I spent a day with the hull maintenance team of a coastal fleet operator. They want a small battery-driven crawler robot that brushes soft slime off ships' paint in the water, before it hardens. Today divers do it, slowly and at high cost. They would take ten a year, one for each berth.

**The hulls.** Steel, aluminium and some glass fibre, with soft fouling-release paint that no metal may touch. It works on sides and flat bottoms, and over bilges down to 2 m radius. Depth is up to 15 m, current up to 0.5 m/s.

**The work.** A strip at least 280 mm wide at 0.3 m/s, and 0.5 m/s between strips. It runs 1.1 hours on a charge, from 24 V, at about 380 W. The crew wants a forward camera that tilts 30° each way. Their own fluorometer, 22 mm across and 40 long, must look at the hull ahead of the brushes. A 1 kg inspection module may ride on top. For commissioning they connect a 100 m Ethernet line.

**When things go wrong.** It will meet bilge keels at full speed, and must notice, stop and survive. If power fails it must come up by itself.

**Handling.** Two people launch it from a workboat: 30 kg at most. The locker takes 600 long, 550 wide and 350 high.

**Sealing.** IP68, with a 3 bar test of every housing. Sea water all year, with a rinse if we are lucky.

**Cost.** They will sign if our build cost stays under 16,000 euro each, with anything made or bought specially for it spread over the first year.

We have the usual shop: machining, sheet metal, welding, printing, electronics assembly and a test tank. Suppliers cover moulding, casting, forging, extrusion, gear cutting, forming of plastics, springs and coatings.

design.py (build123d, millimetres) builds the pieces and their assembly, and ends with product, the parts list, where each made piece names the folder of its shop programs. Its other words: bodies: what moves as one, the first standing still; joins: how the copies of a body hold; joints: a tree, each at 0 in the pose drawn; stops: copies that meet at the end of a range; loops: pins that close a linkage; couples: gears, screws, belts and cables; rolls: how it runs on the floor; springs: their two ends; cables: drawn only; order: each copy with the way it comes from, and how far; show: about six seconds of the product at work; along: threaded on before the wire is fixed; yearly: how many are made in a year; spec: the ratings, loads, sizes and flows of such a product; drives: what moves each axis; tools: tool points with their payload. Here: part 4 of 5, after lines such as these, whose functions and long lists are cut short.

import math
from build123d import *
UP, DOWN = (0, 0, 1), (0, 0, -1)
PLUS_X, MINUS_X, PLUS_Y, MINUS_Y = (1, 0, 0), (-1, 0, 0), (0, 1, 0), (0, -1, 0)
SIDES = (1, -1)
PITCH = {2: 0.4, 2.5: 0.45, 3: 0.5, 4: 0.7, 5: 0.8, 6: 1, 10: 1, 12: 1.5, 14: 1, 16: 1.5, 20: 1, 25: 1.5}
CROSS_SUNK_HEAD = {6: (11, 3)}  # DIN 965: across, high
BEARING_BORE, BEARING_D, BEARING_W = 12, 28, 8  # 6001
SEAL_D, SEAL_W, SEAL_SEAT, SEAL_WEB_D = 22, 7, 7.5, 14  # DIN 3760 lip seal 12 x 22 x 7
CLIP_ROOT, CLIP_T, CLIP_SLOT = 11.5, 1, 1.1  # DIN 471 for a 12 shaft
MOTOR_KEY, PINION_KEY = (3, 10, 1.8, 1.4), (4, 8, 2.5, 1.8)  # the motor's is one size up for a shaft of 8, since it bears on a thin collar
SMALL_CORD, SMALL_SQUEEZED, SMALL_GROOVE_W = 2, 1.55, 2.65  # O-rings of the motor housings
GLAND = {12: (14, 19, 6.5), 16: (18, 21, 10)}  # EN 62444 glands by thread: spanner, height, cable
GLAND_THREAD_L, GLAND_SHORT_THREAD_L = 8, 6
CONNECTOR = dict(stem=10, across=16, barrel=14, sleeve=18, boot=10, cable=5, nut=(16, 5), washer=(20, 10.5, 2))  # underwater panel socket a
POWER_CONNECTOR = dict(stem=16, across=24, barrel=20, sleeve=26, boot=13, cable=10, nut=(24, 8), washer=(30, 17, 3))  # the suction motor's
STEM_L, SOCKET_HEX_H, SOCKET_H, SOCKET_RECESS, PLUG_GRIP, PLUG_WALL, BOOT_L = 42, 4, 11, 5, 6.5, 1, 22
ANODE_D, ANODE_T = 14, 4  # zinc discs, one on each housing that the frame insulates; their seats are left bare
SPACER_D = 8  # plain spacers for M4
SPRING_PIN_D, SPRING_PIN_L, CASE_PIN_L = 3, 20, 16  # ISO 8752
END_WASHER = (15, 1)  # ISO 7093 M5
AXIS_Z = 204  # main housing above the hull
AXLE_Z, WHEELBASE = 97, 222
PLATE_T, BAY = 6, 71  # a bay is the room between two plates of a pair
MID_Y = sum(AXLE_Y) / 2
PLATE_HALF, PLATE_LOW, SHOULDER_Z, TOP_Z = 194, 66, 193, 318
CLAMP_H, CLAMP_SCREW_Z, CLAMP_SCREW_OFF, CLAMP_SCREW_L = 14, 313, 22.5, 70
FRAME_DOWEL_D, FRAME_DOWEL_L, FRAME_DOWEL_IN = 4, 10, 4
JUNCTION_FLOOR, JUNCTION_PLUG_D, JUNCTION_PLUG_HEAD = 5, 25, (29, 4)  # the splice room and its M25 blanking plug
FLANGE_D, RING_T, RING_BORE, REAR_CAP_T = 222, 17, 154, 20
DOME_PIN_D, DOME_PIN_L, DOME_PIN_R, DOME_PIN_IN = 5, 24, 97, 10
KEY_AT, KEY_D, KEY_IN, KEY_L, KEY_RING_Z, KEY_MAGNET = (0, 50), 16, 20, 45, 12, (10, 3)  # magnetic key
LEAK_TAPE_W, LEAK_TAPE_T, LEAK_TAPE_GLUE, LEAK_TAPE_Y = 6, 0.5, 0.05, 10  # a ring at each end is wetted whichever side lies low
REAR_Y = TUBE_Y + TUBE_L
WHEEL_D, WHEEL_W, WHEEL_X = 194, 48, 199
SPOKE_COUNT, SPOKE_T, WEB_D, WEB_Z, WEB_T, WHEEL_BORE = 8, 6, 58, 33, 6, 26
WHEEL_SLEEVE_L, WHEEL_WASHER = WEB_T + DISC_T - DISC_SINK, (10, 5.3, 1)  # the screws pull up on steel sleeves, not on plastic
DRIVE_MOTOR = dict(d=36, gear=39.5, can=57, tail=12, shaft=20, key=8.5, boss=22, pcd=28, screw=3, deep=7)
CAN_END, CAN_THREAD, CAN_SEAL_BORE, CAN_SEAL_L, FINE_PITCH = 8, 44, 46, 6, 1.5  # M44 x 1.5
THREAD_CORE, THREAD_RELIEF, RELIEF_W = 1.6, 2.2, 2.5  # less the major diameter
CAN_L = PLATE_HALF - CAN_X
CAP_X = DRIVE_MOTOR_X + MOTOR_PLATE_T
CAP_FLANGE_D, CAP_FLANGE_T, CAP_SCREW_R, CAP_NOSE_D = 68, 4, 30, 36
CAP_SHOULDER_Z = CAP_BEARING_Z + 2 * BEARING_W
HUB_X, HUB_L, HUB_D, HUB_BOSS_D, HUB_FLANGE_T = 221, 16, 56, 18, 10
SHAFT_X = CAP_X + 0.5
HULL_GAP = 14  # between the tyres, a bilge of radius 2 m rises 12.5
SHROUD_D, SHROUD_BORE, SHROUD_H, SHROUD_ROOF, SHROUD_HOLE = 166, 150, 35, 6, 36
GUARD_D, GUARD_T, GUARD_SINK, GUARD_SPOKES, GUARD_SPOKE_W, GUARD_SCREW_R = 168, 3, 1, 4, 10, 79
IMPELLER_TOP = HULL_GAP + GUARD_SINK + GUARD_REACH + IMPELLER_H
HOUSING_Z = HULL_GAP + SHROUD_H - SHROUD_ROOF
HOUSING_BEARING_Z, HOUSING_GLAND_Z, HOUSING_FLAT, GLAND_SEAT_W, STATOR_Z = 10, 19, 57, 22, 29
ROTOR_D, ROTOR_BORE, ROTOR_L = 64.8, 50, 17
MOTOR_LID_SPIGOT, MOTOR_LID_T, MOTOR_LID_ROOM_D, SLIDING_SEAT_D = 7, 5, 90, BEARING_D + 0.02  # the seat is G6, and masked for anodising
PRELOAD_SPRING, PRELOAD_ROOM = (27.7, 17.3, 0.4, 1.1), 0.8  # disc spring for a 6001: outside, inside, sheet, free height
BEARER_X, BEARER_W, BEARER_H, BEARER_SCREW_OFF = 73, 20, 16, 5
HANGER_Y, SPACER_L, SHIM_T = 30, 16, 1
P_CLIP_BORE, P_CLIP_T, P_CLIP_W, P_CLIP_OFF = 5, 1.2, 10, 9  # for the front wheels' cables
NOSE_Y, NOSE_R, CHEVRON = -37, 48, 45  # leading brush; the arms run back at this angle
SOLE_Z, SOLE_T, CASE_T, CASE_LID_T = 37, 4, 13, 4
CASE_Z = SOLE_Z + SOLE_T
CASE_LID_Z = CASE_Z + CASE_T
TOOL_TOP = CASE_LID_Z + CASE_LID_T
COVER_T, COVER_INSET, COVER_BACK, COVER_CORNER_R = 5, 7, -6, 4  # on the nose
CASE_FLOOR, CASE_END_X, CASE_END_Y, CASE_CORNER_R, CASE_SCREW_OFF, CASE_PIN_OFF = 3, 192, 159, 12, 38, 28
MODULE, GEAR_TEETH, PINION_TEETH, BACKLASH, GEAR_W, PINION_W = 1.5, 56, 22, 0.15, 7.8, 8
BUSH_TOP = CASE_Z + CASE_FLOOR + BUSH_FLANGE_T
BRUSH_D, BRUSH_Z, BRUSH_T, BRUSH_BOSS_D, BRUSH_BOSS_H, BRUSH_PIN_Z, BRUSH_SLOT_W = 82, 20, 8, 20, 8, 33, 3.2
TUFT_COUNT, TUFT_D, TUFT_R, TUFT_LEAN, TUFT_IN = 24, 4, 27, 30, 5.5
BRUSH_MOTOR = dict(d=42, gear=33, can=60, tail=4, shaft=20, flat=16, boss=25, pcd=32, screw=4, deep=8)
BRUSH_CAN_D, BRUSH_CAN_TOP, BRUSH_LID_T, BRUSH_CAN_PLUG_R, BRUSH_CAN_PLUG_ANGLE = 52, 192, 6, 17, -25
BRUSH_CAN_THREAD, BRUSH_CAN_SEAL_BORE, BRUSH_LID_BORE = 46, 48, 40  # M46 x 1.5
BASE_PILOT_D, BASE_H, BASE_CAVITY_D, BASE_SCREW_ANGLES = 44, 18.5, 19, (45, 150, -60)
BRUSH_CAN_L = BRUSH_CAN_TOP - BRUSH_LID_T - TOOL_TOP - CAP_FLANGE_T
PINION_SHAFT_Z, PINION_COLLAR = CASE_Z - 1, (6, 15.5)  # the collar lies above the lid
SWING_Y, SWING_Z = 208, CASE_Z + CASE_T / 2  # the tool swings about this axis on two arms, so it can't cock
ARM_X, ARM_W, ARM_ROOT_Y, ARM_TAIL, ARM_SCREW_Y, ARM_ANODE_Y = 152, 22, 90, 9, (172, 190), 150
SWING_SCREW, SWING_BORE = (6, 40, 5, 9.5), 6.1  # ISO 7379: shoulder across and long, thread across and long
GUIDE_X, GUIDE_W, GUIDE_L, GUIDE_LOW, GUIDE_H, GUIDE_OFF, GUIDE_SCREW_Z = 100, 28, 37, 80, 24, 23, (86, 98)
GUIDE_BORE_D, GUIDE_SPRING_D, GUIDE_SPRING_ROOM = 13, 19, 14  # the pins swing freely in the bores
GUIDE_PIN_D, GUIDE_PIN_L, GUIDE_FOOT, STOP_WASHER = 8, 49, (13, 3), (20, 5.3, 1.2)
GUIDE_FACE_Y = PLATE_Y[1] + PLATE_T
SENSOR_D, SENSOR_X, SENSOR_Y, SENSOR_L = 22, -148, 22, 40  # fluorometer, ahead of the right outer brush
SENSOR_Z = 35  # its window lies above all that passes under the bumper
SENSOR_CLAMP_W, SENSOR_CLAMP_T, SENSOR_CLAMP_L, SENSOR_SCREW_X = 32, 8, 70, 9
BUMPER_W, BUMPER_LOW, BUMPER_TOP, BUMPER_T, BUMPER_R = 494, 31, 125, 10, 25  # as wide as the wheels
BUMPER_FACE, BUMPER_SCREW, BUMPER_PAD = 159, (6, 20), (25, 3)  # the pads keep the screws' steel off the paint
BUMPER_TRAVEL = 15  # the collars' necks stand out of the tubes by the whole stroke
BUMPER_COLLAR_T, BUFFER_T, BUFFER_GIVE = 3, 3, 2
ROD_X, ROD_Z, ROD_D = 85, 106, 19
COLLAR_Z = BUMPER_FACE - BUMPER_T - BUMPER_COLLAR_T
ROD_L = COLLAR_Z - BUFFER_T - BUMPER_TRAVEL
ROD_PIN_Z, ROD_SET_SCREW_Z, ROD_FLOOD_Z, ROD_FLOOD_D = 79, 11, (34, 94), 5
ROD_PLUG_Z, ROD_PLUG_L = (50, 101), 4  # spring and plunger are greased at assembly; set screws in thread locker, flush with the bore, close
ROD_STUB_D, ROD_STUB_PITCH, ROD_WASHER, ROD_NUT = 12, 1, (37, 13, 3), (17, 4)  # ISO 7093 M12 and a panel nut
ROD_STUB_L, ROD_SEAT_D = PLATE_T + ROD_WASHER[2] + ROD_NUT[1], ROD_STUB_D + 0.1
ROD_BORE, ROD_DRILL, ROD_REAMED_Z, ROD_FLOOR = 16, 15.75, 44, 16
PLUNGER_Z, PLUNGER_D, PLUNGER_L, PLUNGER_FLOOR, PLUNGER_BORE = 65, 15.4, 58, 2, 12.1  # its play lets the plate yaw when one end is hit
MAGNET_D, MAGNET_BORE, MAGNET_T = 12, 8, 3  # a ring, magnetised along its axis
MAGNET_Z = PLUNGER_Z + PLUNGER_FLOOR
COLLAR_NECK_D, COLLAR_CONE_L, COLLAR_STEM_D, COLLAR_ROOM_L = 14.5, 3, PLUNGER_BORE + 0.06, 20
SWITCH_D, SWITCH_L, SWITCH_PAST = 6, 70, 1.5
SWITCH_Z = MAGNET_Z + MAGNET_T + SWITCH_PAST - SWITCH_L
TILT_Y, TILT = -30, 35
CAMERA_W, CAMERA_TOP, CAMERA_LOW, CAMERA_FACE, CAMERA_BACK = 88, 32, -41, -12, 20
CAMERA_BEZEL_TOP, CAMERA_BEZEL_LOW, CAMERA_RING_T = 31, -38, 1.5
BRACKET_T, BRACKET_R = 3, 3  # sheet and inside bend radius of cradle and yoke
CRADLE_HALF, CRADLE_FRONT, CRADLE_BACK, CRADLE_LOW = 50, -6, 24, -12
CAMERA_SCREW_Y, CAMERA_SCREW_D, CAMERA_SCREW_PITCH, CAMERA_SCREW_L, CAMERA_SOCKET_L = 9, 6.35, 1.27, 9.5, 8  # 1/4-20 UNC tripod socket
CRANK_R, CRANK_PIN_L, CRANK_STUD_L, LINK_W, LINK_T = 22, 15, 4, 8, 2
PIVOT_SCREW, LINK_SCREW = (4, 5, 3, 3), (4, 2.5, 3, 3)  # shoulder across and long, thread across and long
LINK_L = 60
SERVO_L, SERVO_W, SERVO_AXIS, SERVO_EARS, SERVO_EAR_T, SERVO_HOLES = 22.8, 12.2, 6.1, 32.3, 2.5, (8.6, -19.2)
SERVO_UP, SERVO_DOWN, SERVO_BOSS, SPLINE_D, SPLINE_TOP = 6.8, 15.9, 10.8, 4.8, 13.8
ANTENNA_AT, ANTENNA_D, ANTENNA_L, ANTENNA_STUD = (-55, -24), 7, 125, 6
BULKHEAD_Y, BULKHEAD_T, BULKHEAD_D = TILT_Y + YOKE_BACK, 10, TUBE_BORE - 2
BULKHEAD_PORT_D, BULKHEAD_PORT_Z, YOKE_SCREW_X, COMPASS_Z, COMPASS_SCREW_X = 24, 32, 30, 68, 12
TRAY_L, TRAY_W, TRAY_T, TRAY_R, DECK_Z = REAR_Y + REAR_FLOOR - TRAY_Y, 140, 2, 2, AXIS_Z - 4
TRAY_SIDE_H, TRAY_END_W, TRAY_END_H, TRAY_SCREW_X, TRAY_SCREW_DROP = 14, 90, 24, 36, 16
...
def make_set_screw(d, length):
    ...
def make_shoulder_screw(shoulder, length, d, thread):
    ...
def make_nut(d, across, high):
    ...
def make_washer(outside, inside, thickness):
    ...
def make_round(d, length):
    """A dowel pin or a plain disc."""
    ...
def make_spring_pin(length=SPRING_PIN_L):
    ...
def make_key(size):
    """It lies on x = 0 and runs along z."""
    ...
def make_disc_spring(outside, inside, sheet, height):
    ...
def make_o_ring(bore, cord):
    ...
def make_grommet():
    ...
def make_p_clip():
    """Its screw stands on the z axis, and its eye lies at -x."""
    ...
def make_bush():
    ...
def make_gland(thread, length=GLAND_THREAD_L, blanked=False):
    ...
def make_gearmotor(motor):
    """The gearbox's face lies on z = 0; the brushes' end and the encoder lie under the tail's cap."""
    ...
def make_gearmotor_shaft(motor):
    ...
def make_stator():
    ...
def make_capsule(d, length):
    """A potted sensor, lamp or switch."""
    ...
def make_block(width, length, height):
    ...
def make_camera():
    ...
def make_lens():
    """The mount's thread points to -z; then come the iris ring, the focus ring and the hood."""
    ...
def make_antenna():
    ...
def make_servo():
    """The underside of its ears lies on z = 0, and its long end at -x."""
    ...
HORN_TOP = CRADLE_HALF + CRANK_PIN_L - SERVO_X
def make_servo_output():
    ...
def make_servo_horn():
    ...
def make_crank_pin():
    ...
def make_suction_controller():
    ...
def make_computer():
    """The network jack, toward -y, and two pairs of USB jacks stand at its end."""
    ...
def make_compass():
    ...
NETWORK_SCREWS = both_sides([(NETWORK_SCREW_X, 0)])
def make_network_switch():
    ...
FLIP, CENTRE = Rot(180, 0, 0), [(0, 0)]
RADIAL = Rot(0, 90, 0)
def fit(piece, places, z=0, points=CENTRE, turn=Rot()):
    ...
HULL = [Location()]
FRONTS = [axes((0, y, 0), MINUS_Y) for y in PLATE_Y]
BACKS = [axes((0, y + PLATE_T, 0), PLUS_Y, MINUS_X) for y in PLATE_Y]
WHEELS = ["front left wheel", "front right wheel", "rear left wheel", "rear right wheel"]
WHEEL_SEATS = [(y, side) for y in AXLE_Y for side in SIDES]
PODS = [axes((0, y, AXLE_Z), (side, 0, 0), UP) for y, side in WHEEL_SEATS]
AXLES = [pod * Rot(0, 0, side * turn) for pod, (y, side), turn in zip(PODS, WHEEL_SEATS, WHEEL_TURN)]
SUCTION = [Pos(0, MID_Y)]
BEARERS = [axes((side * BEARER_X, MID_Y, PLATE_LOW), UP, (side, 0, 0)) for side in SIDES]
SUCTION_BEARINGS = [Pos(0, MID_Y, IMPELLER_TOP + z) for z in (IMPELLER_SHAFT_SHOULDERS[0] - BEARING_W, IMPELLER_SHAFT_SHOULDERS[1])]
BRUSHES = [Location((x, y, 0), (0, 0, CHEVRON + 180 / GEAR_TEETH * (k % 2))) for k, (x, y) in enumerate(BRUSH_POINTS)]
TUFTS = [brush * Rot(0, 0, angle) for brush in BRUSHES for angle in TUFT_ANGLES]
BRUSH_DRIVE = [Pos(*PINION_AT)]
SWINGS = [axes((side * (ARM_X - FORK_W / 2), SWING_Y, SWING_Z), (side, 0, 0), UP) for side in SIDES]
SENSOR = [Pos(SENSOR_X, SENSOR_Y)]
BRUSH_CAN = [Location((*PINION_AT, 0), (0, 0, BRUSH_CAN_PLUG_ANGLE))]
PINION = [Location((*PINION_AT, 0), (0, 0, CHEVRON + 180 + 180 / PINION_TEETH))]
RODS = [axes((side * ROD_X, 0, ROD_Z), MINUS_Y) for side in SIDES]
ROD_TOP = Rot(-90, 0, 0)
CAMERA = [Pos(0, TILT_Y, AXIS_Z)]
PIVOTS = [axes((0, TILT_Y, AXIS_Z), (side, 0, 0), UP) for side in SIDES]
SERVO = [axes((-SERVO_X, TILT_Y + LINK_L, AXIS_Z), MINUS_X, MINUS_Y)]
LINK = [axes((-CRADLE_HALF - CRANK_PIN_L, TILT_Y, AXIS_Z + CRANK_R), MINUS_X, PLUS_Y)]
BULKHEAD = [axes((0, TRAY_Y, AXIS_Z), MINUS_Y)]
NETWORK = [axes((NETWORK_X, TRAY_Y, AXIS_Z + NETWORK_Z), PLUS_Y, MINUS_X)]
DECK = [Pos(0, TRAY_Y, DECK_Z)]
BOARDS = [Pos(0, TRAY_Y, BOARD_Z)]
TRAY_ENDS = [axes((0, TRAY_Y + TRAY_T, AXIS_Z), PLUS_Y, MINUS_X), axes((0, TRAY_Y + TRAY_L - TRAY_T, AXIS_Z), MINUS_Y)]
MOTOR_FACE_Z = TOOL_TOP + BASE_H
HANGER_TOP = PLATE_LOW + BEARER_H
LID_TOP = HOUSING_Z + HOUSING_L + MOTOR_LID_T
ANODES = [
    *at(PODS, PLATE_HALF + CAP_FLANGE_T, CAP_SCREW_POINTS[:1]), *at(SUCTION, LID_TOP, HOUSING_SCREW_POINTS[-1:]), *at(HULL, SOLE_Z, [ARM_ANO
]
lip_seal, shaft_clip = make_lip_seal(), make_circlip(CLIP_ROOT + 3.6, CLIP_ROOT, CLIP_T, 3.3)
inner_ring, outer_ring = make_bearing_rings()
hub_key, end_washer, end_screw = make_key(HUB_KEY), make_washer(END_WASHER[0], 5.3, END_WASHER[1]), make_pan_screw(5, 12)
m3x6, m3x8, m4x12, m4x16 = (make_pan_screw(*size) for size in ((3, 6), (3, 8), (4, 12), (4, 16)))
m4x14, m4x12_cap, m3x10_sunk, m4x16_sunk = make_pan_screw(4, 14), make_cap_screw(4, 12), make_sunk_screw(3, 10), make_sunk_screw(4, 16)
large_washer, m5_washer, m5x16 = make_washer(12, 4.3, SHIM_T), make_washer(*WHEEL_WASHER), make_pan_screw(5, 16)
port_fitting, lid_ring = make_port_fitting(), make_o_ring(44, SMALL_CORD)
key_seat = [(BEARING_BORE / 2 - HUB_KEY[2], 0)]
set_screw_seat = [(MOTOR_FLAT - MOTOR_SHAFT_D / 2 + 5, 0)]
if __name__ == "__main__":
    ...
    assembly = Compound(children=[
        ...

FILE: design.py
        *fit(shaft_clip, AXLES, CAP_X + CAP_SHOULDER_Z),  # Bearing circlip
        *fit(shaft_clip, AXLES, HUB_X - CLIP_T),  # Hub circlip
        *fit(hub_key, AXLES, SHAFT_X + SHAFT_KEY_Z, key_seat),  # Hub key
        *fit(make_wheel_hub(), AXLES, HUB_X),  # Wheel hub
        *fit(end_washer, AXLES, HUB_X + HUB_L),  # Hub washer
        *fit(end_screw, AXLES, HUB_X + HUB_L + END_WASHER[1]),  # Hub screw
        *fit(make_wheel_body(), AXLES, WHEEL_X),  # Wheel body
        *fit(make_tyre(), AXLES, WHEEL_X),  # Tyre
        *fit(make_wheel_disc(), AXLES, WHEEL_X + WEB_Z + WEB_T),  # Wheel disc
        *fit(make_washer(SPACER_D, 5.3, WHEEL_SLEEVE_L), AXLES, WHEEL_X + WEB_Z, WHEEL_SCREW_POINTS),  # Wheel sleeve
        *fit(m5_washer, AXLES, WHEEL_X + WEB_Z + WHEEL_SLEEVE_L, WHEEL_SCREW_POINTS),  # Wheel washer
        *fit(make_cap_screw(5, 20), AXLES, WHEEL_X + WEB_Z + WHEEL_SLEEVE_L + WHEEL_WASHER[2], WHEEL_SCREW_POINTS),  # Wheel screw
        # Suction unit
        *fit(make_shroud(), SUCTION, HULL_GAP),  # Shroud
        *fit(make_guard(), SUCTION, HULL_GAP + GUARD_SEAT, turn=FLIP),  # Guard
        *fit(m3x10_sunk, SUCTION, HULL_GAP + GUARD_SINK, GUARD_SCREW_POINTS, FLIP),  # Guard screw
        *fit(make_suction_housing(), SUCTION, HOUSING_Z),  # Suction housing
        *fit(m4x16_sunk, SUCTION, HOUSING_Z, HOUSING_SCREW_POINTS, FLIP),  # Housing screw
        *fit(make_gland(16), SUCTION, SUCTION_CABLE_Z, [(0, HOUSING_FLAT)], ROD_TOP),  # Suction gland
        *fit(make_suction_lid(), SUCTION, LID_TOP - MOTOR_LID_L),  # Suction lid
        *fit(make_o_ring(96, SMALL_CORD), SUCTION, LID_TOP - MOTOR_LID_L + MOTOR_LID_SPIGOT / 2),  # Lid O-ring
        *fit(m4x12_cap, SUCTION, LID_TOP, HOUSING_SCREW_POINTS[:-1]),  # Lid screw
        *fit(make_stator(), SUCTION, HOUSING_Z + STATOR_Z),  # Suction stator
        *fit(make_washer(ROTOR_D, ROTOR_BORE, ROTOR_L), SUCTION, ROTOR_Z),  # Suction rotor
        *fit(make_rotor_hub(), SUCTION, ROTOR_HUB_Z),  # Rotor hub
        *fit(make_impeller_shaft(), SUCTION, IMPELLER_TOP),  # Impeller shaft
        *fit(outer_ring, SUCTION_BEARINGS),  # Impeller bearing outer ring
        *fit(inner_ring, SUCTION_BEARINGS),  # Impeller bearing inner ring
        *fit(make_disc_spring(*PRELOAD_SPRING), SUCTION_BEARINGS[1:], BEARING_W),  # Preload spring
        *fit(lip_seal, SUCTION, HOUSING_Z + SEAL_SEAT, turn=FLIP),  # Impeller seal
        *fit(shaft_clip, SUCTION, IMPELLER_TOP),  # Impeller circlip
        *fit(hub_key, SUCTION, IMPELLER_TOP - HUB_L / 2, key_seat),  # Impeller key
        *fit(make_impeller_hub(), SUCTION, IMPELLER_TOP, turn=FLIP),  # Impeller hub
        *fit(make_impeller(), SUCTION, IMPELLER_TOP, turn=FLIP),  # Impeller
        *fit(make_sunk_screw(4, 10), SUCTION, IMPELLER_TOP, IMPELLER_SCREW_POINTS),  # Backplate screw
        *fit(end_washer, SUCTION, IMPELLER_TOP - HUB_L, turn=FLIP),  # Impeller washer
        *fit(end_screw, SUCTION, IMPELLER_TOP - HUB_L - END_WASHER[1], turn=FLIP),  # Impeller screw
        *fit(make_washer(SPACER_D, 4.3, SPACER_L), SUCTION, HULL_GAP + SHROUD_H, HANGER_POINTS),  # Spacer
        *fit(large_washer, SUCTION, PLATE_LOW - SHIM_T, HANGER_POINTS),  # Gap shim
        *fit(make_bearer(), HULL, PLATE_LOW, both_sides([(BEARER_X, MID_Y)])),  # Bearer
        *fit(make_p_clip(), BEARERS, BEARER_H),  # Cable clip
        *fit(m4x12, BEARERS, BEARER_H + 2 * P_CLIP_T),  # Clip screw
        *fit(make_cap_screw(4, 45), SUCTION, HANGER_TOP, HANGER_POINTS),  # Hanger screw
        *fit(m4x16, [FRONTS[1], BACKS[2]], 0, BEARER_SCREWS),  # Bearer screw
        # Brush tool
        *fit(make_sole_plate(), HULL, SOLE_Z),  # Sole plate
        *fit(make_gear_case(), HULL, CASE_Z),  # Gear case
        *fit(make_case_lid(), HULL, CASE_LID_Z),  # Case lid
        *fit(make_sunk_screw(4, 20), HULL, TOOL_TOP, CASE_SCREW_POINTS),  # Case screw
        *fit(make_sunk_screw(4, 20), HULL, CASE_LID_Z, ARM_SCREW_POINTS),  # Arm screw
        *fit(make_spring_pin(CASE_PIN_L), HULL, TOOL_TOP - CASE_PIN_L, CASE_PIN_POINTS),  # Case pin
        *fit(make_nose_cover(), HULL, TOOL_TOP),  # Nose cover
        *fit(make_sunk_screw(4, 25), HULL, TOOL_TOP + COVER_T, COVER_SCREW_POINTS),  # Cover screw
        *fit(make_pan_screw(4, COVER_T), HULL, TOOL_TOP + COVER_T, [(0, NOSE_Y)]),  # Flush screw
        *fit(make_bush(), BRUSHES + PINION, CASE_Z + CASE_FLOOR),  # Lower bush
        *fit(make_bush(), BRUSHES, CASE_LID_Z, turn=FLIP),  # Upper bush
        *fit(make_spindle(), BRUSHES, BRUSH_Z),  # Spindle
        *fit(make_brush_gear(), BRUSHES, BUSH_TOP),  # Brush gear
        *fit(make_brush_hub(), BRUSHES, BRUSH_Z),  # Brush hub
        *fit(make_spring_pin(), BRUSHES, BRUSH_PIN_Z, [(-BRUSH_BOSS_D / 2, 0)], RADIAL),  # Brush pin
        *fit(large_washer, BRUSHES, BRUSH_Z, turn=FLIP),  # Brush washer
        *fit(make_pan_screw(4, 8), BRUSHES, BRUSH_Z - SHIM_T, turn=FLIP),  # Brush screw
        *fit(make_tuft(), TUFTS, BRUSH_Z, [(TUFT_R, 0)]),  # Tuft
        *fit(make_brush_motor_base(), BRUSH_DRIVE, TOOL_TOP),  # Brush motor base
        *fit(make_cap_screw(4, 25), HULL, TOOL_TOP + CAP_FLANGE_T, CASE_BASE_POINTS),  # Base screw
        *fit(lid_ring, BRUSH_DRIVE, TOOL_TOP + CAP_FLANGE_T + CAN_SEAL_L / 2),  # Base O-ring
        *fit(lip_seal, BRUSH_DRIVE, TOOL_TOP + BASE_SEAL_Z, turn=FLIP),  # Pinion seal
        *fit(make_gearmotor(BRUSH_MOTOR), BRUSH_DRIVE, MOTOR_FACE_Z, turn=FLIP),  # Brush motor
        *fit(make_gearmotor_shaft(BRUSH_MOTOR), PINION, MOTOR_FACE_Z, turn=FLIP),  # Brush motor shaft
        *fit(make_cap_screw(4, 25), BRUSH_DRIVE, CASE_LID_Z + BASE_SINK, BRUSH_MOTOR_SCREWS, FLIP),  # Brush motor screw
        *fit(make_pinion_shaft(), PINION, PINION_SHAFT_Z),  # Pinion shaft
        *fit(make_set_screw(4, 5), PINION, PINION_SHAFT_Z + PINION_SET_SCREW_Z, set_screw_seat, RADIAL),  # Pinion set screw
        *fit(make_key(PINION_KEY), PINION, PINION_SHAFT_Z + PINION_KEY_Z, key_seat),  # Pinion key
        *fit(make_pinion(), PINION, PINION_Z),  # Pinion
        *fit(make_brush_motor_can(), BRUSH_CAN, TOOL_TOP + CAP_FLANGE_T),  # Brush motor can
        *fit(make_brush_can_lid(), BRUSH_CAN, BRUSH_CAN_TOP - BRUSH_LID_T),  # Brush can lid
        *fit(lid_ring, BRUSH_CAN, BRUSH_CAN_TOP - BRUSH_LID_T - CAN_SEAL_L / 2),  # Can lid O-ring
        *fit(make_gland(12, GLAND_SHORT_THREAD_L), BRUSH_CAN, BRUSH_CAN_TOP),  # Brush gland
        *fit(make_pan_screw(5, BRUSH_LID_T), BRUSH_CAN, BRUSH_CAN_TOP, circle_of(BRUSH_CAN_PLUG_R, 2)),  # Vent screw
        *fit(make_pivot_fork(), FRONTS[2:3], 0, both_sides([(ARM_X, SWING_Z)])),  # Pivot fork
        *fit(m5x16, BACKS[2:3], 0, FORK_SCREWS),  # Fork screw
        *fit(make_shoulder_screw(*SWING_SCREW), SWINGS),  # Swing screw
        *fit(m5_washer, SWINGS, turn=FLIP),  # Swing washer
        *fit(make_nut(5, 8, 6.2), SWINGS, -WHEEL_WASHER[2], turn=FLIP),  # Swing nut
        *fit(make_guide_block(), HULL, GUIDE_LOW + GUIDE_H, both_sides([(GUIDE_X, GUIDE_FACE_Y)]), Rot(0, 180, 0)),  # Guide block
        *fit(m4x14, FRONTS[1:2], 0, GUIDE_SCREWS),  # Arm guide screw
        *fit(make_guide_pin(), HULL, TOOL_TOP, GUIDE_POINTS),  # Guide pin
        *fit(make_sunk_screw(4, 12), HULL, CASE_LID_Z, GUIDE_POINTS, FLIP),  # Guide pin screw
        *fit(make_float_spring(), HULL, TOOL_TOP, GUIDE_POINTS),  # Float spring
        *fit(make_washer(*STOP_WASHER), HULL, TOOL_TOP + GUIDE_PIN_L, GUIDE_POINTS),  # Stop washer
        *fit(make_cap_screw(5, 12), HULL, TOOL_TOP + GUIDE_PIN_L + STOP_WASHER[2], GUIDE_POINTS),  # Stop screw
        *fit(make_sensor_clamp(), SENSOR, PLATE_LOW),  # Sensor clamp
        *fit(make_pan_screw(3, 16), BACKS[1:2], 0, SENSOR_SCREWS),  # Sensor clamp screw
        *fit(make_capsule(SENSOR_D, SENSOR_L), SENSOR, SENSOR_Z),  # Fluorometer
        *fit(make_set_screw(4, 5), SENSOR, PLATE_LOW + SENSOR_CLAMP_T / 2, [(SENSOR_D / 2 + 5, 0)], RADIAL),  # Sensor set screw
        # Bumper
        *fit(make_bumper_tube(), RODS),  # Bumper tube
        *fit(make_washer(*ROD_WASHER), RODS, -PLATE_T, turn=FLIP),  # Tube washer
        *fit(make_nut(ROD_STUB_D, *ROD_NUT), RODS, -PLATE_T - ROD_WASHER[2], turn=FLIP),  # Tube nut
        *fit(make_capsule(SWITCH_D, SWITCH_L), RODS, SWITCH_Z),  # Hall switch
        *fit(make_set_screw(3, 5), RODS, ROD_SET_SCREW_Z, [(0, SWITCH_D / 2 + 5)], ROD_TOP),  # Switch set screw
        *fit(make_set_screw(3, ROD_PLUG_L), [rod * Pos(0, 0, z) for rod in RODS for z in ROD_PLUG_Z], 0, [(0, ROD_BORE / 2 + ROD_PLUG_L)], ROD_TOP),  # Grease plug

        *fit(make_bumper_spring(), RODS, ROD_FLOOR),  # Bumper spring
        *fit(make_plunger(), RODS, PLUNGER_Z),  # Plunger
        *fit(make_washer(MAGNET_D, MAGNET_BORE, MAGNET_T), RODS, MAGNET_Z),  # Magnet
        *fit(make_spring_pin(), RODS, ROD_PIN_Z, [(0, -SPRING_PIN_L / 2)], ROD_TOP),  # Stop pin
        *fit(make_bumper_collar(), RODS, COLLAR_Z),  # Bumper collar
        *fit(make_washer(ROD_D, COLLAR_NECK_D, BUFFER_T), RODS, COLLAR_Z - BUFFER_T),  # Bumper buffer
        *fit(make_bumper(), FRONTS[:1], BUMPER_FACE - BUMPER_T, [(0, ROD_Z)]),  # Bumper
        *fit(make_cross_sunk_screw(*BUMPER_SCREW), RODS, BUMPER_FACE),  # Bumper screw
        *fit(make_round(*BUMPER_PAD), RODS, BUMPER_FACE),  # Bumper pad
        # Camera
        *fit(make_camera(), CAMERA),  # Camera
        *fit(make_lens(), CAMERA, 0, [(0, CAMERA_FACE - CAMERA_RING_T)], Rot(90, 0, 0)),  # Lens
        *fit(make_camera_cradle(), CAMERA),  # Camera cradle
        *fit(make_pan_screw(CAMERA_SCREW_D, CAMERA_SCREW_L), CAMERA, CRADLE_TOP, [(0, CAMERA_SCREW_Y)]),  # Camera screw
        *fit(make_camera_yoke(), CAMERA),  # Camera yoke
        *fit(m4x12, BULKHEAD, BULKHEAD_T + BRACKET_T, both_sides([(YOKE_SCREW_X, 0)])),  # Yoke screw
        *fit(make_washer(9, 4.3, 0.8), PIVOTS, CRADLE_HALF),  # Pivot washer
        *fit(make_shoulder_screw(*PIVOT_SCREW), PIVOTS, CRADLE_HALF),  # Pivot screw
        *fit(make_crank_pin(), LINK, -CRANK_PIN_L),  # Crank pin
        *fit(make_tilt_link(), LINK, 0.2),  # Tilt link
        *fit(make_shoulder_screw(*LINK_SCREW), LINK, 0, [(0, 0), (LINK_L, 0)]),  # Link screw
        *fit(make_servo(), SERVO),  # Tilt servo
        *fit(make_servo_output(), SERVO),  # Servo output
        *fit(make_servo_horn(), SERVO),  # Servo horn
        *fit(make_pan_screw(2, 6), SERVO, HORN_TOP),  # Horn screw
        *fit(make_pan_screw(2, 6), SERVO, 0, [(x, 0) for x in SERVO_HOLES], FLIP),  # Servo screw
        *fit(make_antenna(), BULKHEAD, BULKHEAD_T, [ANTENNA_AT]),  # Antenna
        # Electronics tray
        *fit(make_bulkhead(), BULKHEAD),  # Bulkhead
        *fit(make_compass(), BULKHEAD, 0, [(0, COMPASS_Z)], FLIP),  # Compass
        *fit(m3x8, BULKHEAD, -BOARD_T, both_sides([(COMPASS_SCREW_X, COMPASS_Z)]), FLIP),  # Compass screw
        *fit(make_network_switch(), NETWORK),  # Network switch
        *fit(m3x8, NETWORK, BOARD_T, NETWORK_SCREWS),  # Network screw
        *fit(make_tray(), DECK),  # Tray
        *fit(make_grommet(), DECK, 0, [TRAY_PORT_AT]),  # Grommet
        *fit(make_pan_screw(4, 10), TRAY_ENDS, 0, both_sides([(TRAY_SCREW_X, TRAY_SCREW_Z)])),  # Tray screw
        *fit(make_block(BATTERY_W, BATTERY_L, BATTERY_H), DECK, -TRAY_T - BATTERY_DROP, [(0, BATTERY_Y)]),  # Battery
        *fit(make_block(PAD_W, PAD_L, PAD_T), DECK, -TRAY_T - SEAT_FLOOR, [(0, BATTERY_Y)], FLIP),  # Battery pad
        *fit(make_battery_seat(), DECK, -TRAY_T, [(0, BATTERY_Y)], FLIP),  # Battery seat
        *fit(make_pan_screw(3, 10), DECK, 0, SEAT_POINTS),  # Seat screw
        *fit(make_battery_strap(), DECK, -TRAY_T, [(0, BATTERY_Y + side * STRAP_OFF) for side in SIDES]),  # Battery strap
        *fit(m3x8, DECK, 0, STRAP_POINTS),  # Strap screw
        *fit(make_nut(3, 5.5, 4), DECK, -TRAY_T - STRAP_T, STRAP_POINTS, FLIP),  # Strap nut
        *fit(make_washer(STANDOFF_D, 3, STANDOFF_L), DECK, -TRAY_T, STANDOFF_POINTS),  # Standoff
        *fit(make_drive_board(), BOARDS, 0, [BOARD_AT]),  # Drive board
        *fit(make_suction_controller(), BOARDS, 0, [INVERTER_AT]),  # Suction controller
        *fit(m3x6, BOARDS, BOARD_T, STANDOFF_POINTS),  # Board screw
        *fit(make_washer(STANDOFF_D, 2.5, STANDOFF_L), DECK, -TRAY_T, COMPUTER_POINTS),  # Computer standoff
        *fit(make_computer(), BOARDS, 0, [COMPUTER_AT]),  # Computer
        *fit(make_pan_screw(2.5, 6), BOARDS, BOARD_T, COMPUTER_POINTS),  # Computer screw
    ])


# ---- Parts list ----
ACETAL, ALUMINIUM, SHEET, STAINLESS, ACRYLIC = "acetal (POM)", "aluminium 6061-T6", "aluminium 5052-H32", "stainless steel 316", "acrylic"
BLACK, BLACK_ANODISED, RED_ANODISED, BRIGHT = "#141416 plastic", "#17171a anodised aluminium", "#a8232e anodised aluminium", "aluminium"


def thread(male, d, start, end, pitch=None, at=(0, 0)):
    return {"male": male, "d": d, "pitch": pitch or PITCH[d], "from": [*at, start], "to": [*at, end]}


def made(material, finish, *pieces, **more):
    return {piece: {"folder": piece.lower().replace(" ", "_"), "material": material, "finish": finish, **more} for piece in pieces}


def bought(name, *pieces, material=STAINLESS, finish="stainless steel", **more):
    return {piece: {"bought": name, "material": material, "finish": finish, **more} for piece in pieces}


def rubber(name, *pieces, **more):
    return bought(name, *pieces, material="rubber NBR", finish="black rubber", **more)


def gearmotor(name, motor, piece, grams):
    threads = [thread(False, motor["screw"], 0, -motor["deep"], at=point) for point in circle_of(motor["pcd"] / 2, 4, 45)]
    return bought(name, piece, material="steel and zinc", finish="steel", grams=grams, threads=threads) | bought(name, piece + " shaft", material="steel C45", finish="steel", grams=11)


def gland(name, size, length, grams, *pieces, **more):
    return bought(f"{name} M{size} x 1.5 x {length} with O-ring, cable to {GLAND[size][2]} mm, IP68 5 bar", *pieces, grams=grams, threads=[thread(True, size, 0, -length)], **more)


def connector(kind, contacts, socket, plug, grams):
    stem, barrel = kind["stem"], kind["barrel"]
    return bought(
        f"underwater panel socket M{stem} x {PITCH[stem]} x {STEM_L} with O-ring, keyed, {contacts}, 30 bar", socket, grams=grams[0],
        threads=[thread(True, stem, 0, -STEM_L), thread(True, barrel, SOCKET_H, SOCKET_HEX_H)],
    ) | bought(
        f"moulded underwater elbow plug with locking sleeve M{barrel} x 1, {contacts}", plug, material="TPU", finish=BLACK, grams=grams[1],
        threads=[thread(False, barrel, -PLUG_GRIP, 0)],
    )


def shoulder_screw(size, piece, grams):
    return bought(f"shoulder screw {size[0]} x {size[1]}, M{size[2]} x {size[3]}, stainless", piece, grams=grams, threads=[thread(True, size[2], 0, -size[3])])


PIECES = {
    **made(ACETAL, BLACK, "Front plate", "Cross plate", "Clamp block", "Axle block", "Saddle", "Junction box", "Shroud", "Impeller", "Bearer"),
    **made(ACETAL, BLACK, "Gear case", "Case lid", "Nose cover", "Brush hub", "Pivot fork", "Guide block", "Sensor clamp", "Plunger"),
    **made("PC", "red plastic", "Magnetic key"),
    **made(ACETAL, "white plastic", "Brush gear", "Pinion"),
    **made("HDPE", "#26272b plastic", "Wheel disc", "Bulkhead", "Battery seat", "Payload plate"),
    **made("foam", BLACK, "Buoyancy block", "Trim float", "Side float", "Payload float"),
    **made(ACRYLIC, "clear", "Dome ring", "Dome", "Rear cap"),
    **made(ACRYLIC, "#e8e8ea plastic", "Light pipe"),
    **made("PC", "clear", "Bumper"),
    **made(ALUMINIUM, RED_ANODISED, "Pressure tube"),
    **made(ALUMINIUM, BLACK_ANODISED, "Suction housing", "Suction lid", "Wheel hub", "Impeller hub"),
    **made(ALUMINIUM, BLACK_ANODISED, "Motor can", threads=[thread(False, CAN_THREAD, CAN_L - CAN_SEAL_L, CAN_L - CAN_SEAL_L - CAN_THREAD_L, FINE_PITCH)]),
    **made(ALUMINIUM, BLACK_ANODISED, "Bearing cap", threads=[thread(True, CAN_THREAD, 0, CAP_LAND_Z - RELIEF_W, FINE_PITCH)]),
    **made(ALUMINIUM, BLACK_ANODISED, "Brush motor can", threads=[
        thread(False, BRUSH_CAN_THREAD, seat, seat + way * BRUSH_CAN_THREAD_L, FINE_PITCH) for seat, way in ((CAN_SEAL_L, 1), (BRUSH_CAN_L - CAN_SEAL_L, -1))
    ]),
    **made(ALUMINIUM, BLACK_ANODISED, "Brush can lid", threads=[thread(True, BRUSH_CAN_THREAD, -BRUSH_LID_SPIGOT, -CAN_SEAL_L - RELIEF_W, FINE_PITCH)]),
    **made(ALUMINIUM, BLACK_ANODISED, "Brush motor base", threads=[thread(True, BRUSH_CAN_THREAD, BASE_H, BASE_LAND_Z + RELIEF_W, FINE_PITCH)]),
    **made(ALUMINIUM, BRIGHT, "Motor plate", "Rotor hub"),
    **made(ALUMINIUM, BRIGHT, "Bumper tube", threads=[thread(True, ROD_STUB_D, -ROD_STUB_L, -2, ROD_STUB_PITCH)]),
    **made(SHEET, BRIGHT, "Sole plate", "Tray", "Battery strap", "Tilt link"),
    **made(SHEET, RED_ANODISED, "Camera cradle"),
    **made(SHEET, BLACK_ANODISED, "Camera yoke"),
    **made(STAINLESS, "stainless steel", "Tie rod", "Wheel shaft", "Impeller shaft", "Spindle", "Pinion shaft", "Guide pin", "Guard", "Bumper collar"),
    **made("stainless steel 304", "stainless steel", "Float spring", "Bumper spring"),
    **made("FR4", "green plastic", "Drive board"),
    # Fasteners, screws and nuts all A4. Those in metal threads take a sealing thread locker; none goes on screws in plastics, which it would craze.
    # Hubs and keys go on with jointing compound, which keeps the sea out of the crevice.
    **bought("ISO7045 M2x6", "Servo screw", "Horn screw"),
    **bought("ISO7045 M2.5x6", "Computer screw"),
    **bought("ISO7045 M3x6", "Board screw"),
    **bought("ISO7045 M3x8", "Compass screw", "Network screw", "Strap screw"),
    **bought("ISO7045 M3x10", "Seat screw"),
    **bought("ISO7045 M3x16", "Sensor clamp screw"),
    **bought("ISO7045 M4x5", "Flush screw"),
    **bought("ISO7045 M4x6", "Chin screw"),
    **bought("ISO7045 M4x8", "Brush screw"),
    **bought("ISO7045 M4x10", "Tray screw"),
    **bought("ISO7045 M4x12", "Yoke screw", "Clip screw"),
    **bought("ISO7045 M4x14", "Lug screw", "Arm guide screw"),
    **bought("ISO7045 M4x16", "Junction screw", "Bearer screw"),
    **bought(f"long pan head screw DIN 7985 M4 x {CLAMP_SCREW_L}, A4", "Clamp screw", grams=7, threads=[thread(True, 4, 0, -CLAMP_SCREW_L)]),
    **bought("pan head screw 1/4-20 x 3/8, stainless", "Camera screw", grams=4.8, threads=[thread(True, CAMERA_SCREW_D, 0, -CAMERA_SCREW_L, CAMERA_SCREW_PITCH)]),
    **bought("ISO7045 M5x12", "Hub screw", "Impeller screw"),
    **bought("ISO7045 M5x16", "Block screw", "Fork screw"),
    **bought("ISO4762 M4x12", "Cap screw", "Lid screw"),
    **bought("ISO4762 M4x25", "Base screw"),
    **bought("ISO4762 M4x50", "Foam screw"),
    **bought("ISO4762 M5x12", "Stop screw"),
    **bought("ISO4762 M5x20", "Wheel screw", finish="blackened steel"),
    **bought("ISO4762 M4x45", "Hanger screw"),
    **bought("ISO10642 M3x10", "Wheel motor screw", "Guard screw"),
    **bought("ISO10642 M4x10", "Sole anode screw", "Backplate screw"),
    **bought("ISO10642 M4x12", "Guide pin screw"),
    **bought("ISO10642 M4x16", "Housing screw", "Anode screw"),
    **bought("ISO10642 M4x20", "Case screw", "Arm screw"),
    **bought("ISO10642 M4x25", "Cover screw"),
    **bought("ISO10642 M4x30", "Payload screw"),
    **bought(f"countersunk screw with cross recess DIN 965 M{BUMPER_SCREW[0]} x {BUMPER_SCREW[1]}, A4", "Bumper screw", grams=4.9,
             threads=[thread(True, BUMPER_SCREW[0], -CROSS_SUNK_HEAD[BUMPER_SCREW[0]][1], -BUMPER_SCREW[1])]),
    **bought(f"ISO4026 M3x{ROD_PLUG_L}", "Grease plug"),
    **bought("ISO4026 M3x5", "Switch set screw"),
    **bought("ISO4026 M4x5", "Pinion set screw", "Sensor set screw"),
    **bought("self-sealing socket cap screw M4 x 25, with O-ring under the head", "Brush motor screw", grams=3.4, threads=[thread(True, 4, 0, -25)]),
    **bought(f"self-sealing pan head screw M5 x {CAN_END}, with O-ring under the head", "Vent screw", grams=2.6, threads=[thread(True, 5, 0, -CAN_END)]),
    **shoulder_screw(PIVOT_SCREW, "Pivot screw", 1.5),
    **shoulder_screw(LINK_SCREW, "Link screw", 1.2),
    **shoulder_screw(SWING_SCREW, "Swing screw", 13),
    **bought("DIN1587 M4", "Dome nut"),
    **bought("ISO10511 M3", "Strap nut"),
    **bought("ISO7040 M5", "Swing nut"),
    **bought("ISO4035 M10x1", "Socket nut"),
    **bought("thin panel nut M12x1, hexagon 17, 4 thick, stainless", "Tube nut", grams=4.4, threads=[thread(False, ROD_STUB_D, 0, ROD_NUT[1], ROD_STUB_PITCH)]),
    **bought("ISO4035 M16x1.5", "Power socket nut"),
    **bought("ISO7089 M4", "Tie washer"),
    **bought("ISO7089 M5", "Wheel washer", "Swing washer"),
    **bought("NYLON M4", "Pivot washer", material="PA6", finish="white plastic"),
    **bought("NYLON M10", "Socket washer", material="PA6", finish="white plastic"),
    **bought("NYLON M16", "Power socket washer", material="PA6", finish="white plastic"),
    **bought("large washer ISO7093 M4, 12 x 1, stainless", "Foam washer", "Gap shim", "Brush washer", grams=0.8),
    **bought("large washer ISO7093 M5, 15 x 1, stainless", "Hub washer", "Impeller washer", grams=1.2),
    **bought("large washer ISO7093 M12, 37 x 3, stainless", "Tube washer", grams=22.4),
    **bought("penny washer M5, 20 x 1.2, stainless", "Stop washer", grams=2.8),
    **bought(f"spacer sleeve M5 x {WHEEL_SLEEVE_L}, plain, outside 8, stainless", "Wheel sleeve", grams=1.8),
    **bought(f"aluminium round spacer M4 x {SPACER_L}, plain, outside 8, anodised", "Spacer", "Payload spacer", material="aluminium", finish=BRIGHT, grams=1.54),
    **bought("aluminium round spacer M4 x 40, plain, outside 8, anodised", "Foam sleeve", material="aluminium", finish=BRIGHT, grams=3.86),
    **bought(f"STANDOFF M3x{STANDOFF_L}", "Standoff"),
    **bought(f"STANDOFF M2.5x{STANDOFF_L}", "Computer standoff"),
    **bought("hexagon spacer M3 x 15, female and male 4 long, nickel-plated", "Crank pin", material="brass", finish="nickel", grams=3,
             threads=[thread(True, 3, 0, -CRANK_STUD_L), thread(False, 3, CRANK_PIN_L, CRANK_PIN_L - 6)]),
    **bought("ISO2338 3x10", "Motor dowel"),
    **bought(f"ISO2338 {FRAME_DOWEL_D}x{FRAME_DOWEL_L}", "Frame dowel"),
    **bought(f"ISO2338 {DOME_PIN_D}x{DOME_PIN_L}", "Dome pin"),
    **bought("slotted spring pin ISO 8752 3 x 20, stainless", "Brush pin", "Stop pin", grams=0.7, flexible=True),
    **bought("slotted spring pin ISO 8752 3 x 16, stainless", "Case pin", grams=0.55, flexible=True),
    **bought("parallel key DIN6885 A 4 x 4 x 10, stainless", "Hub key", "Impeller key", grams=1.15),
    **bought("parallel key DIN6885 A 4 x 4 x 8, stainless", "Pinion key", grams=0.9),
    **bought("parallel key DIN6885 A 3 x 3 x 10, stainless", "Motor key", grams=0.67),
    **bought("shaft circlip DIN 471 12 x 1, groove 11.5 x 1.1, stainless", "Bearing circlip", "Hub circlip", "Impeller circlip", grams=0.5, flexible=True),
    **bought("bore circlip DIN 472 28 x 1.2, groove 29.4 x 1.3", "Bore circlip", material="spring steel", finish="blackened steel", grams=1.8, flexible=True),
    **bought(f"zinc disc anode {ANODE_D} x {ANODE_T}, countersunk for M4", "Anode", material="zinc", finish="zinc", grams=3.6),
    # Bearings and seals
    **bought("BEARING 6001", "Wheel bearing outer ring", "Wheel bearing inner ring", "Impeller bearing outer ring", "Impeller bearing inner ring",
             material="bearing steel 100Cr6", finish="steel"),
    **bought("disc spring for ball bearings 27.7 x 17.3 x 0.4", "Preload spring", material="spring steel", finish="blackened steel", grams=1.15, flexible=True),
    **bought("flanged plain bush 8 x 10 x 5, flange 15, plastic, underwater grade", "Lower bush", "Upper bush", material="filled PPS with solid lubricant",
             finish="dark grey plastic", grams=0.4),
    **rubber("rotary shaft seal for pressure, 12 x 22 x 7, nbr, 5 bar", "Wheel seal", "Impeller seal", "Pinion seal", grams=4.1),
    **rubber("ORING 179x3.5", "Spigot O-ring"),
    **rubber("ORING 175x3.5", "Dome O-ring"),
    **rubber("ORING 96x2", "Lid O-ring"),
    **rubber("ORING 44x2", "Base O-ring", "Can lid O-ring"),
    **rubber("ORING 42x2", "Cap O-ring"),
    **rubber("ORING 12.5x2", "Key O-ring"),
    **rubber(f"rubber washer {ROD_D} x {COLLAR_NECK_D} x {BUFFER_T}, NBR 70 Shore A", "Bumper buffer", grams=0.45),
    **bought(f"clear polyurethane pad {BUMPER_PAD[0]} x {BUMPER_PAD[1]}", "Bumper pad", material="TPU", finish="clear", grams=1.8),
    **rubber(f"open grommet for a hole of {TRAY_PORT_D} in sheet of {TRAY_T}, bore {GROMMET_BORE}", "Grommet", grams=2.8),
    **bought(f"self-adhesive EPDM foam pad {PAD_W} x {PAD_L} x {PAD_T}", "Battery pad", material="foam rubber EPDM", finish="black rubber", grams=2.5),
    **bought(f"nylon P-clip for a cable of {P_CLIP_BORE}, {P_CLIP_W} wide, M4", "Cable clip", material="PA66", finish=BLACK, grams=0.5),
    **bought(f"vacuum test plug with relief valve, bulkhead M10 x 1 x {STEM_L} with O-ring, opens at 0.7 bar, stainless", "Vacuum plug", grams=30,
             threads=[thread(True, 10, 0, -STEM_L)]),
    **gland("polyamide cable gland", 12, GLAND_THREAD_L, 3.5, "Drive gland", material="PA66", finish=BLACK),
    **gland("polyamide cable gland", 16, GLAND_THREAD_L, 5.5, "Suction gland", material="PA66", finish=BLACK),
    **gland("stainless cable gland", 12, GLAND_SHORT_THREAD_L, 14, "Brush gland"),
    **gland("stainless cable gland", 12, GLAND_THREAD_L, 15, "Junction gland"),
    **gland("stainless cable gland and blank", 16, GLAND_THREAD_L, 26, "Tether gland"),
    **bought("polyamide blanking plug M25 x 1.5 x 8 with O-ring, IP68 5 bar", "Junction plug", material="PA66", finish=BLACK, grams=7,
             threads=[thread(True, JUNCTION_PLUG_D, 0, -GLAND_THREAD_L)]),
    **connector(CONNECTOR, "8 contacts, 60 V 10 A", "Socket", "Cable plug", (26, 4)),
    **connector(POWER_CONNECTOR, "3 contacts of 60 V 25 A and 5 for signals", "Power socket", "Power plug", (70, 9)),
    **bought("sealing cap M14 x 1 for an underwater socket", "Charge cap", material=ACETAL, finish=BLACK, grams=1.6,
             threads=[thread(False, CONNECTOR["barrel"], -PLUG_GRIP, 0)]),
    # Wheels and bristles
    # The maker drills the four screw holes in each wheel's web from the wheel disc
    **bought("8 inch mower wheel, 194 x 48, block tread", "Tyre", material="rubber", finish="#8f949c rubber", grams=450),
    **bought("8 inch mower wheel, 194 x 48, block tread", "Wheel body", material="PP", finish="#9a9fa6 plastic", grams=210),
    **bought("bristle tuft 4 across, polypropylene filament 0.25, with anchor staple", "Tuft", material="PP", finish=BLACK, grams=0.25),
    # Motors and electrics
    **gearmotor("DC gear motor 36 mm with encoder, planetary 100:1, keyed shaft, 24 V 1.4 A, 60 rpm, 3 N m", DRIVE_MOTOR, "Wheel motor", 409),
    **gearmotor("DC gear motor 42 mm, planetary 5:1, 24 V 3.5 A, 1100 rpm, 0.55 N m", BRUSH_MOTOR, "Brush motor", 520),
    **bought("frameless brushless motor with Hall sensors, 100 x 15, 24 V 18.6 A, 1700 rpm, 2.3 N m", "Suction stator",
             material="laminated silicon steel and copper", finish="copper", grams=440),
    **bought("frameless brushless motor with Hall sensors, 100 x 15, 24 V 18.6 A, 1700 rpm, 2.3 N m", "Suction rotor",
             material="steel ring with neodymium magnets", finish="nickel", grams=172),
    **bought("micro servo with metal gears, 5 V 0.8 A, 0.18 N m", "Tilt servo", material="PA6-GF30", finish=BLACK, grams=12.7),
    **bought("micro servo with metal gears, 5 V 0.8 A, 0.18 N m", "Servo output", material="brass", finish="brass", grams=0.7,
             threads=[thread(False, 2, SPLINE_TOP, SPLINE_TOP - 4)]),
    **bought("aluminium servo arm, 21 teeth, M3 at 22", "Servo horn", material="aluminium", finish=BRIGHT, grams=2.5,
             threads=[thread(False, 3, HORN_TOP, HORN_TOP - LINK_SCREW[3], at=(0, CRANK_R))]),
    **bought("network camera with CS lens, 12 V 4 W", "Camera", material="aluminium", finish="#b9c3cf paint", grams=210,
             threads=[thread(False, CAMERA_SCREW_D, CAMERA_TOP, CAMERA_TOP - CAMERA_SOCKET_L, CAMERA_SCREW_PITCH, (0, CAMERA_SCREW_Y))]),
    **bought("network camera with CS lens, 12 V 4 W", "Lens", material="aluminium", finish=BLACK, grams=55),
    **bought("whip antenna 2.4 GHz, stud mount M6", "Antenna", material="TPU", finish=BLACK, grams=12, threads=[thread(True, ANTENNA_STUD, 0, -BULKHEAD_T)]),
    **bought("potted LED lamp 12 V 1 W, 12 x 21", "Lamp", material="PC", finish="white plastic", grams=4),
    **bought("LED indicator with resistor, 12 V 0.1 W, 5 x 8", "Status lamp", material="PC", finish="white plastic", grams=0.3),
    **bought(f"submersible chlorophyll fluorometer {SENSOR_D} x {SENSOR_L}, 5 V 0.3 W", "Fluorometer", material=ACETAL, finish=BLACK, grams=28),
    **bought(f"depth sensor 0 to 30 bar, I2C, 3.3 V, bulkhead M10 x 1 x {STEM_L} with O-ring", "Depth sensor", grams=28, threads=[thread(True, 10, 0, -STEM_L)]),
    **bought(f"potted Hall switch {SWITCH_D} x {SWITCH_L}, unipolar, on at 10 mT and off at 5 mT, 5 V, open collector, IP68", "Hall switch", material="PBT-GF30", finish=BLACK, grams=4),
    **bought(f"neodymium ring magnet {MAGNET_D} x {MAGNET_BORE} x {MAGNET_T}, magnetised along, epoxy-coated", "Magnet", material="neodymium", finish=BLACK, grams=1.4),
    **bought("neodymium magnet 10 x 3 with a hole of 3.2, epoxy-coated", "Key magnet", material="neodymium", finish=BLACK, grams=1.6),
    **bought("reed switch in a flat case, pull-in 10 to 15 AT, 100 V 0.5 A", "Reed switch", material="ABS", finish=BLACK, grams=3),
    **bought("leak probe, sponge tip", "Leak probe", material="FR4", finish="blue plastic", grams=1),
    **bought(f"self-adhesive leak sensing tape {LEAK_TAPE_W} x {LEAK_TAPE_T}, two tracks, with lead, cut to length", "Rear leak tape", "Front leak tape", material="PET",
             finish="white plastic", grams=2.2, flexible=True),
    **bought("Ethernet switch module, 3 ports 100BASE-TX with transformers, 12 V 0.6 W", "Network switch", material="FR4", finish="blue plastic", grams=9),
    **bought("attitude and compass module, 3.3 V", "Compass", material="FR4", finish="blue plastic", grams=5),
    **bought("single-board computer 85 x 56 with Ethernet, USB and wireless, 5 V 6 W", "Computer", material="FR4", finish="green plastic", grams=50),
    **bought("brushless motor controller 24 V 30 A, Hall inputs, adjustable current limit, serial link", "Suction controller", material="FR4", finish="blue plastic", grams=40),
    **bought("lithium-ion battery pack 7S5P 25.2 V 17.5 Ah, with protection board, charge lead, thermistor and 50 A fuse", "Battery", material="lithium-ion cells",
             finish="blue plastic", grams=1800),
}


def copies(piece, count, group=0):
    """The names of a piece's copies in one of its like groups."""
    return [f"{piece}-{group * count + k + 1}" for k in range(count)]


def nth(k, *pieces):
    return [f"{piece}-{k + 1}" for piece in pieces]


def joined(how, pieces, holders):
    """Each of the copies with its holder; a holder takes as many as there are to share."""
    return [[piece, holders[k * len(holders) // len(pieces)], how] for k, piece in enumerate(pieces)]


# ---- What moves ----
def wheel_body(k):
    return [
        *nth(k, "Wheel motor shaft", "Motor key", "Wheel shaft", "Bearing circlip", "Hub circlip", "Hub key", "Wheel hub", "Hub washer",
            "Hub screw", "Wheel body", "Tyre", "Wheel disc"),
        *copies("Wheel bearing inner ring", 2, k), *copies("Wheel sleeve", 4, k), *copies("Wheel washer", 4, k), *copies("Wheel screw", 4, k),
    ]


BRUSH_NAMES = ["right outer brush", "right inner brush", "nose brush", "left inner brush", "left outer brush"]
BODIES = {
    "frame": ["Pressure tube-1"],
    **{name: wheel_body(k) for k, name in enumerate(WHEELS)},
    "impeller": [
        *nth(0, "Suction rotor", "Rotor hub", "Impeller shaft", "Impeller circlip", "Impeller key", "Impeller hub", "Impeller", "Impeller washer", "Impeller screw"),
        *copies("Impeller bearing inner ring", 2), *copies("Backplate screw", len(IMPELLER_SCREW_POINTS)),
    ],
    "tool": [
        *nth(0, "Sole plate", "Gear case", "Case lid", "Nose cover", "Flush screw", "Sole anode screw"), f"Anode-{len(ANODES)}",
        *nth(0, "Brush motor base", "Base O-ring", "Pinion seal", "Brush motor", "Brush motor can", "Brush can lid", "Can lid O-ring", "Brush gland"),
        *copies("Case screw", 4), *copies("Lower bush", 6), *copies("Upper bush", 5), *copies("Base screw", 3), *copies("Brush motor screw", 4), *copies("Arm screw", 4),
        *[name for k in range(2) for name in nth(k, "Vent screw", "Case pin", "Cover screw", "Guide pin", "Guide pin screw", "Stop washer", "Stop screw")],
    ],
    "pinion": nth(0, "Brush motor shaft", "Pinion shaft", "Pinion set screw", "Pinion key", "Pinion"),
    **{name: [*nth(k, "Spindle", "Brush gear", "Brush hub", "Brush pin", "Brush washer", "Brush screw"), *copies("Tuft", TUFT_COUNT, k)] for k, name in enumerate(BRUSH_NAMES)},
    "bumper": ["Bumper-1", *copies("Plunger", 2), *copies("Magnet", 2), *copies("Bumper collar", 2), *copies("Bumper buffer", 2), *copies("Bumper screw", 2), *copies("Bumper pad", 2)],
    "camera": [*nth(0, "Camera", "Lens", "Camera cradle", "Camera screw", "Leak probe", "Crank pin", "Link screw"), *copies("Pivot screw", 2), *copies("Pivot washer", 2)],
    "servo horn": ["Servo output-1", "Servo horn-1", "Horn screw-1", "Link screw-2"],
    "tilt link": ["Tilt link-1"],
    "key": ["Magnetic key-1", "Key magnet-1", "Key O-ring-1"],
}
JOINS = [
    *joined("clamp", ["Front plate-1", *copies("Cross plate", 3)], ["Pressure tube-1"]),
    *joined("glue", [*copies("Light pipe", 2), *copies("Lamp", 2), "Dome pin-1"], ["Dome ring-1"]),
    *joined("glue", copies("Status lamp", 2), copies("Light pipe", 2)),
    *joined("glue", ["Reed switch-1", "Rear leak tape-1"], ["Rear cap-1"]),
    *joined("glue", ["Front leak tape-1", "Leak probe-1"], ["Pressure tube-1", "Camera-1"]),
    *joined("glue", copies("Trim float", 2), ["Buoyancy block-1"]),
    *joined("glue", ["Suction stator-1", "Suction rotor-1"], ["Suction housing-1", "Rotor hub-1"]),
    *joined("glue", copies("Bumper buffer", 2), copies("Bumper collar", 2)),
    *joined("glue", copies("Bumper pad", 2), ["Bumper-1"]),
    *joined("press", copies("Bumper collar", 2), copies("Plunger", 2)),
    *joined("press", copies("Frame dowel", 4 * len(BLOCK_DOWELS)), ["Front plate-1", *copies("Cross plate", 3)]),
    *joined("glue", ["Key magnet-1", "Battery pad-1"], ["Magnetic key-1", "Battery-1"]),
    ["Rotor hub-1", "Impeller shaft-1", "press"],
    *joined("press", ["Impeller seal-1", "Pinion seal-1"], ["Suction housing-1", "Brush motor base-1"]),
    ["Servo horn-1", "Servo output-1", "press"],  # it sits on a spline of 21 teeth, under its screw
    *joined("press", copies("Impeller bearing inner ring", 2), ["Impeller shaft-1"]),
    *joined("press", copies("Wheel bearing inner ring", 8), copies("Wheel shaft", 4)),
    *joined("press", copies("Wheel seal", 4), copies("Bearing cap", 4)),
    *joined("press", copies("Motor dowel", 8), copies("Bearing cap", 4)),
    *joined("press", copies("Lower bush", 6), ["Gear case-1"]),
    *joined("press", copies("Upper bush", 5), ["Case lid-1"]),
    *joined("press", copies("Case pin", 2), ["Gear case-1"]),
    *joined("press", copies("Brush pin", 5), copies("Spindle", 5)),
    *joined("press", copies("Tuft", 5 * TUFT_COUNT), copies("Brush hub", 5)),  # each is folded round a wire staple that bites into its hole
    *joined("press", copies("Stop pin", 2), copies("Bumper tube", 2)),
    *joined("press", [*copies("Standoff", len(STANDOFF_POINTS)), *copies("Computer standoff", 4)], ["Tray-1"]),  # self-clinching: the sheet flows into an undercut
    *joined("press", copies("Spigot O-ring", 4), ["Dome ring-1", "Rear cap-1"]),  # they are only stretched into their grooves
]


def hinge(name, on, point, axis, **more):
    return {"name": name, "type": "hinge", "on": on, "moves": name, "at": list(point), "axis": axis, **more}


LINK_X = -CRADLE_HALF - CRANK_PIN_L - LINK_T / 2

JOINTS = [
    *[hinge(name, "frame", (side * (WHEEL_X + WHEEL_W / 2), y, AXLE_Z), PLUS_X) for name, (y, side) in zip(WHEELS, WHEEL_SEATS)],
    hinge("impeller", "frame", (0, MID_Y, IMPELLER_TOP), UP),
    {"name": "tool float", "type": "hinge", "on": "frame", "moves": "tool", "at": [ARM_X, SWING_Y, SWING_Z], "axis": MINUS_X, "range": [-FLOAT_DOWN, FLOAT_UP]},
    hinge("pinion", "tool", (*PINION_AT, PINION_Z), UP),
    *[hinge(name, "tool", (*point, BUSH_TOP), UP) for name, point in zip(BRUSH_NAMES, BRUSH_POINTS)],
    # Hit at one end, the bumper also yaws 0.6 degrees in its plungers' play, which trips the nearer switch
    {"name": "bumper", "type": "slide", "on": "frame", "moves": "bumper", "at": [ROD_X, -ROD_L, ROD_Z], "axis": PLUS_Y, "range": [0, BUMPER_TRAVEL]},
    hinge("servo horn", "frame", (LINK_X, TILT_Y + LINK_L, AXIS_Z), PLUS_X, range=[-TILT, TILT]),
    hinge("tilt link", "servo horn", (LINK_X, TILT_Y + LINK_L, AXIS_Z + CRANK_R), PLUS_X),
    hinge("camera", "frame", (0, TILT_Y, AXIS_Z), PLUS_X),
    {"name": "key", "type": "slide", "on": "frame", "moves": "key", "at": [-KEY_AT[0], REAR_Y + REAR_CAP_T, AXIS_Z + KEY_AT[1]], "axis": PLUS_Y, "range": [0, KEY_IN + 6],
     "comes_out": True, "holds_by": ["Key O-ring-1", "Rear cap-1"]},
]
COUPLES = [
    {"follows": BRUSH_NAMES[-1], "drive": "pinion", "ratio": -PINION_TEETH / GEAR_TEETH, "between": ["Brush gear-5", "Pinion-1"]},
    *[{"follows": BRUSH_NAMES[k], "drive": BRUSH_NAMES[k + 1], "ratio": -1, "between": [f"Brush gear-{k + 1}", f"Brush gear-{k + 2}"]} for k in (3, 2, 1, 0)],
]
SPRINGS = [
    *[{"copy": name, "from": ["frame", [x, y, GUIDE_LOW + GUIDE_SPRING_ROOM]], "to": ["tool", [x, y, TOOL_TOP]]} for name,
        (x, y) in zip(copies("Float spring", 2), GUIDE_POINTS)],
    *[{"copy": name, "from": ["frame", [side * ROD_X, -ROD_FLOOR, ROD_Z]], "to": ["bumper", [side * ROD_X, -PLUNGER_Z, ROD_Z]]} for name,
        side in zip(copies("Bumper spring", 2), SIDES)],
]
DRIVES = [
    *[{"joint": name, "by": nth(k, "Wheel motor", "Wheel motor shaft"), "rated": 3, "peak": 6, "speed": 360} for k, name in enumerate(WHEELS)],
    {"joint": "impeller", "by": ["Suction stator-1", "Suction rotor-1"], "rated": 2.3, "peak": 2.47, "speed": 10200},  # on a strip it takes 1.6, between strips 2.3
    {"joint": "pinion", "by": ["Brush motor-1", "Brush motor shaft-1"], "rated": 0.55, "peak": 0.78, "speed": 6600},  # both peaks are what the current limits allow
    {"joint": "servo horn", "by": ["Tilt servo-1", "Servo output-1"], "rated": 0.06, "peak": 0.18, "speed": 300},
]


# ---- Order of assembly ----
def put(way, travel, *names):
    return {"put": [name for entry in names for name in ([entry] if isinstance(entry, str) else entry)], "from": list(way), "travel": travel}


def first(*names):
    return {"put": list(names)}


def built_aside(name, way, travel, *steps):
    return [{"group": name, "steps": list(steps)}, put(way, travel, "@" + name)]


def heading(place, direction=PLUS_X):
    return tuple(round(v, 4) for v in (place * Pos(direction)).position - place.position)


def drive_steps(k):
    out, inward, radial = heading(PODS[k], UP), heading(PODS[k], DOWN), heading(AXLES[k])
    bearings = list(zip(copies("Wheel bearing outer ring", 2, k), copies("Wheel bearing inner ring", 2, k)))
    return [
        *built_aside(
            f"{WHEELS[k]} drive", out, 170,
            first(f"Bearing cap-{k + 1}"), put(out, 12, nth(k, "Wheel seal")),
            *built_aside(
                f"{WHEELS[k]} shaft", inward, 65,
                first(f"Wheel shaft-{k + 1}"), *[put(out, 50, rings) for rings in bearings], put(out, 35, nth(k, "Bearing circlip")),
            ),
            put(inward, 20, nth(k, "Bore circlip")), put(inward, 12, copies("Motor dowel", 2, k)), put(inward, 20, nth(k, "Cap O-ring")),
            *built_aside(
                f"{WHEELS[k]} motor", inward, 25,
                first(*nth(k, "Wheel motor", "Wheel motor shaft")), put(radial, 5, nth(k, "Motor key")),
                put(out, 25, nth(k, "Motor plate")), put(out, 14, copies("Wheel motor screw", 4, k)),
            ),
            put(inward, 140, nth(k, "Motor can")), put(inward, 10, nth(k, "Drive gland")),
        ),
        put(out, 16, copies("Cap screw", 2, k)), put(out, 5, nth(k, "Anode")), put(out, 20, nth(k, "Anode screw")),
    ]
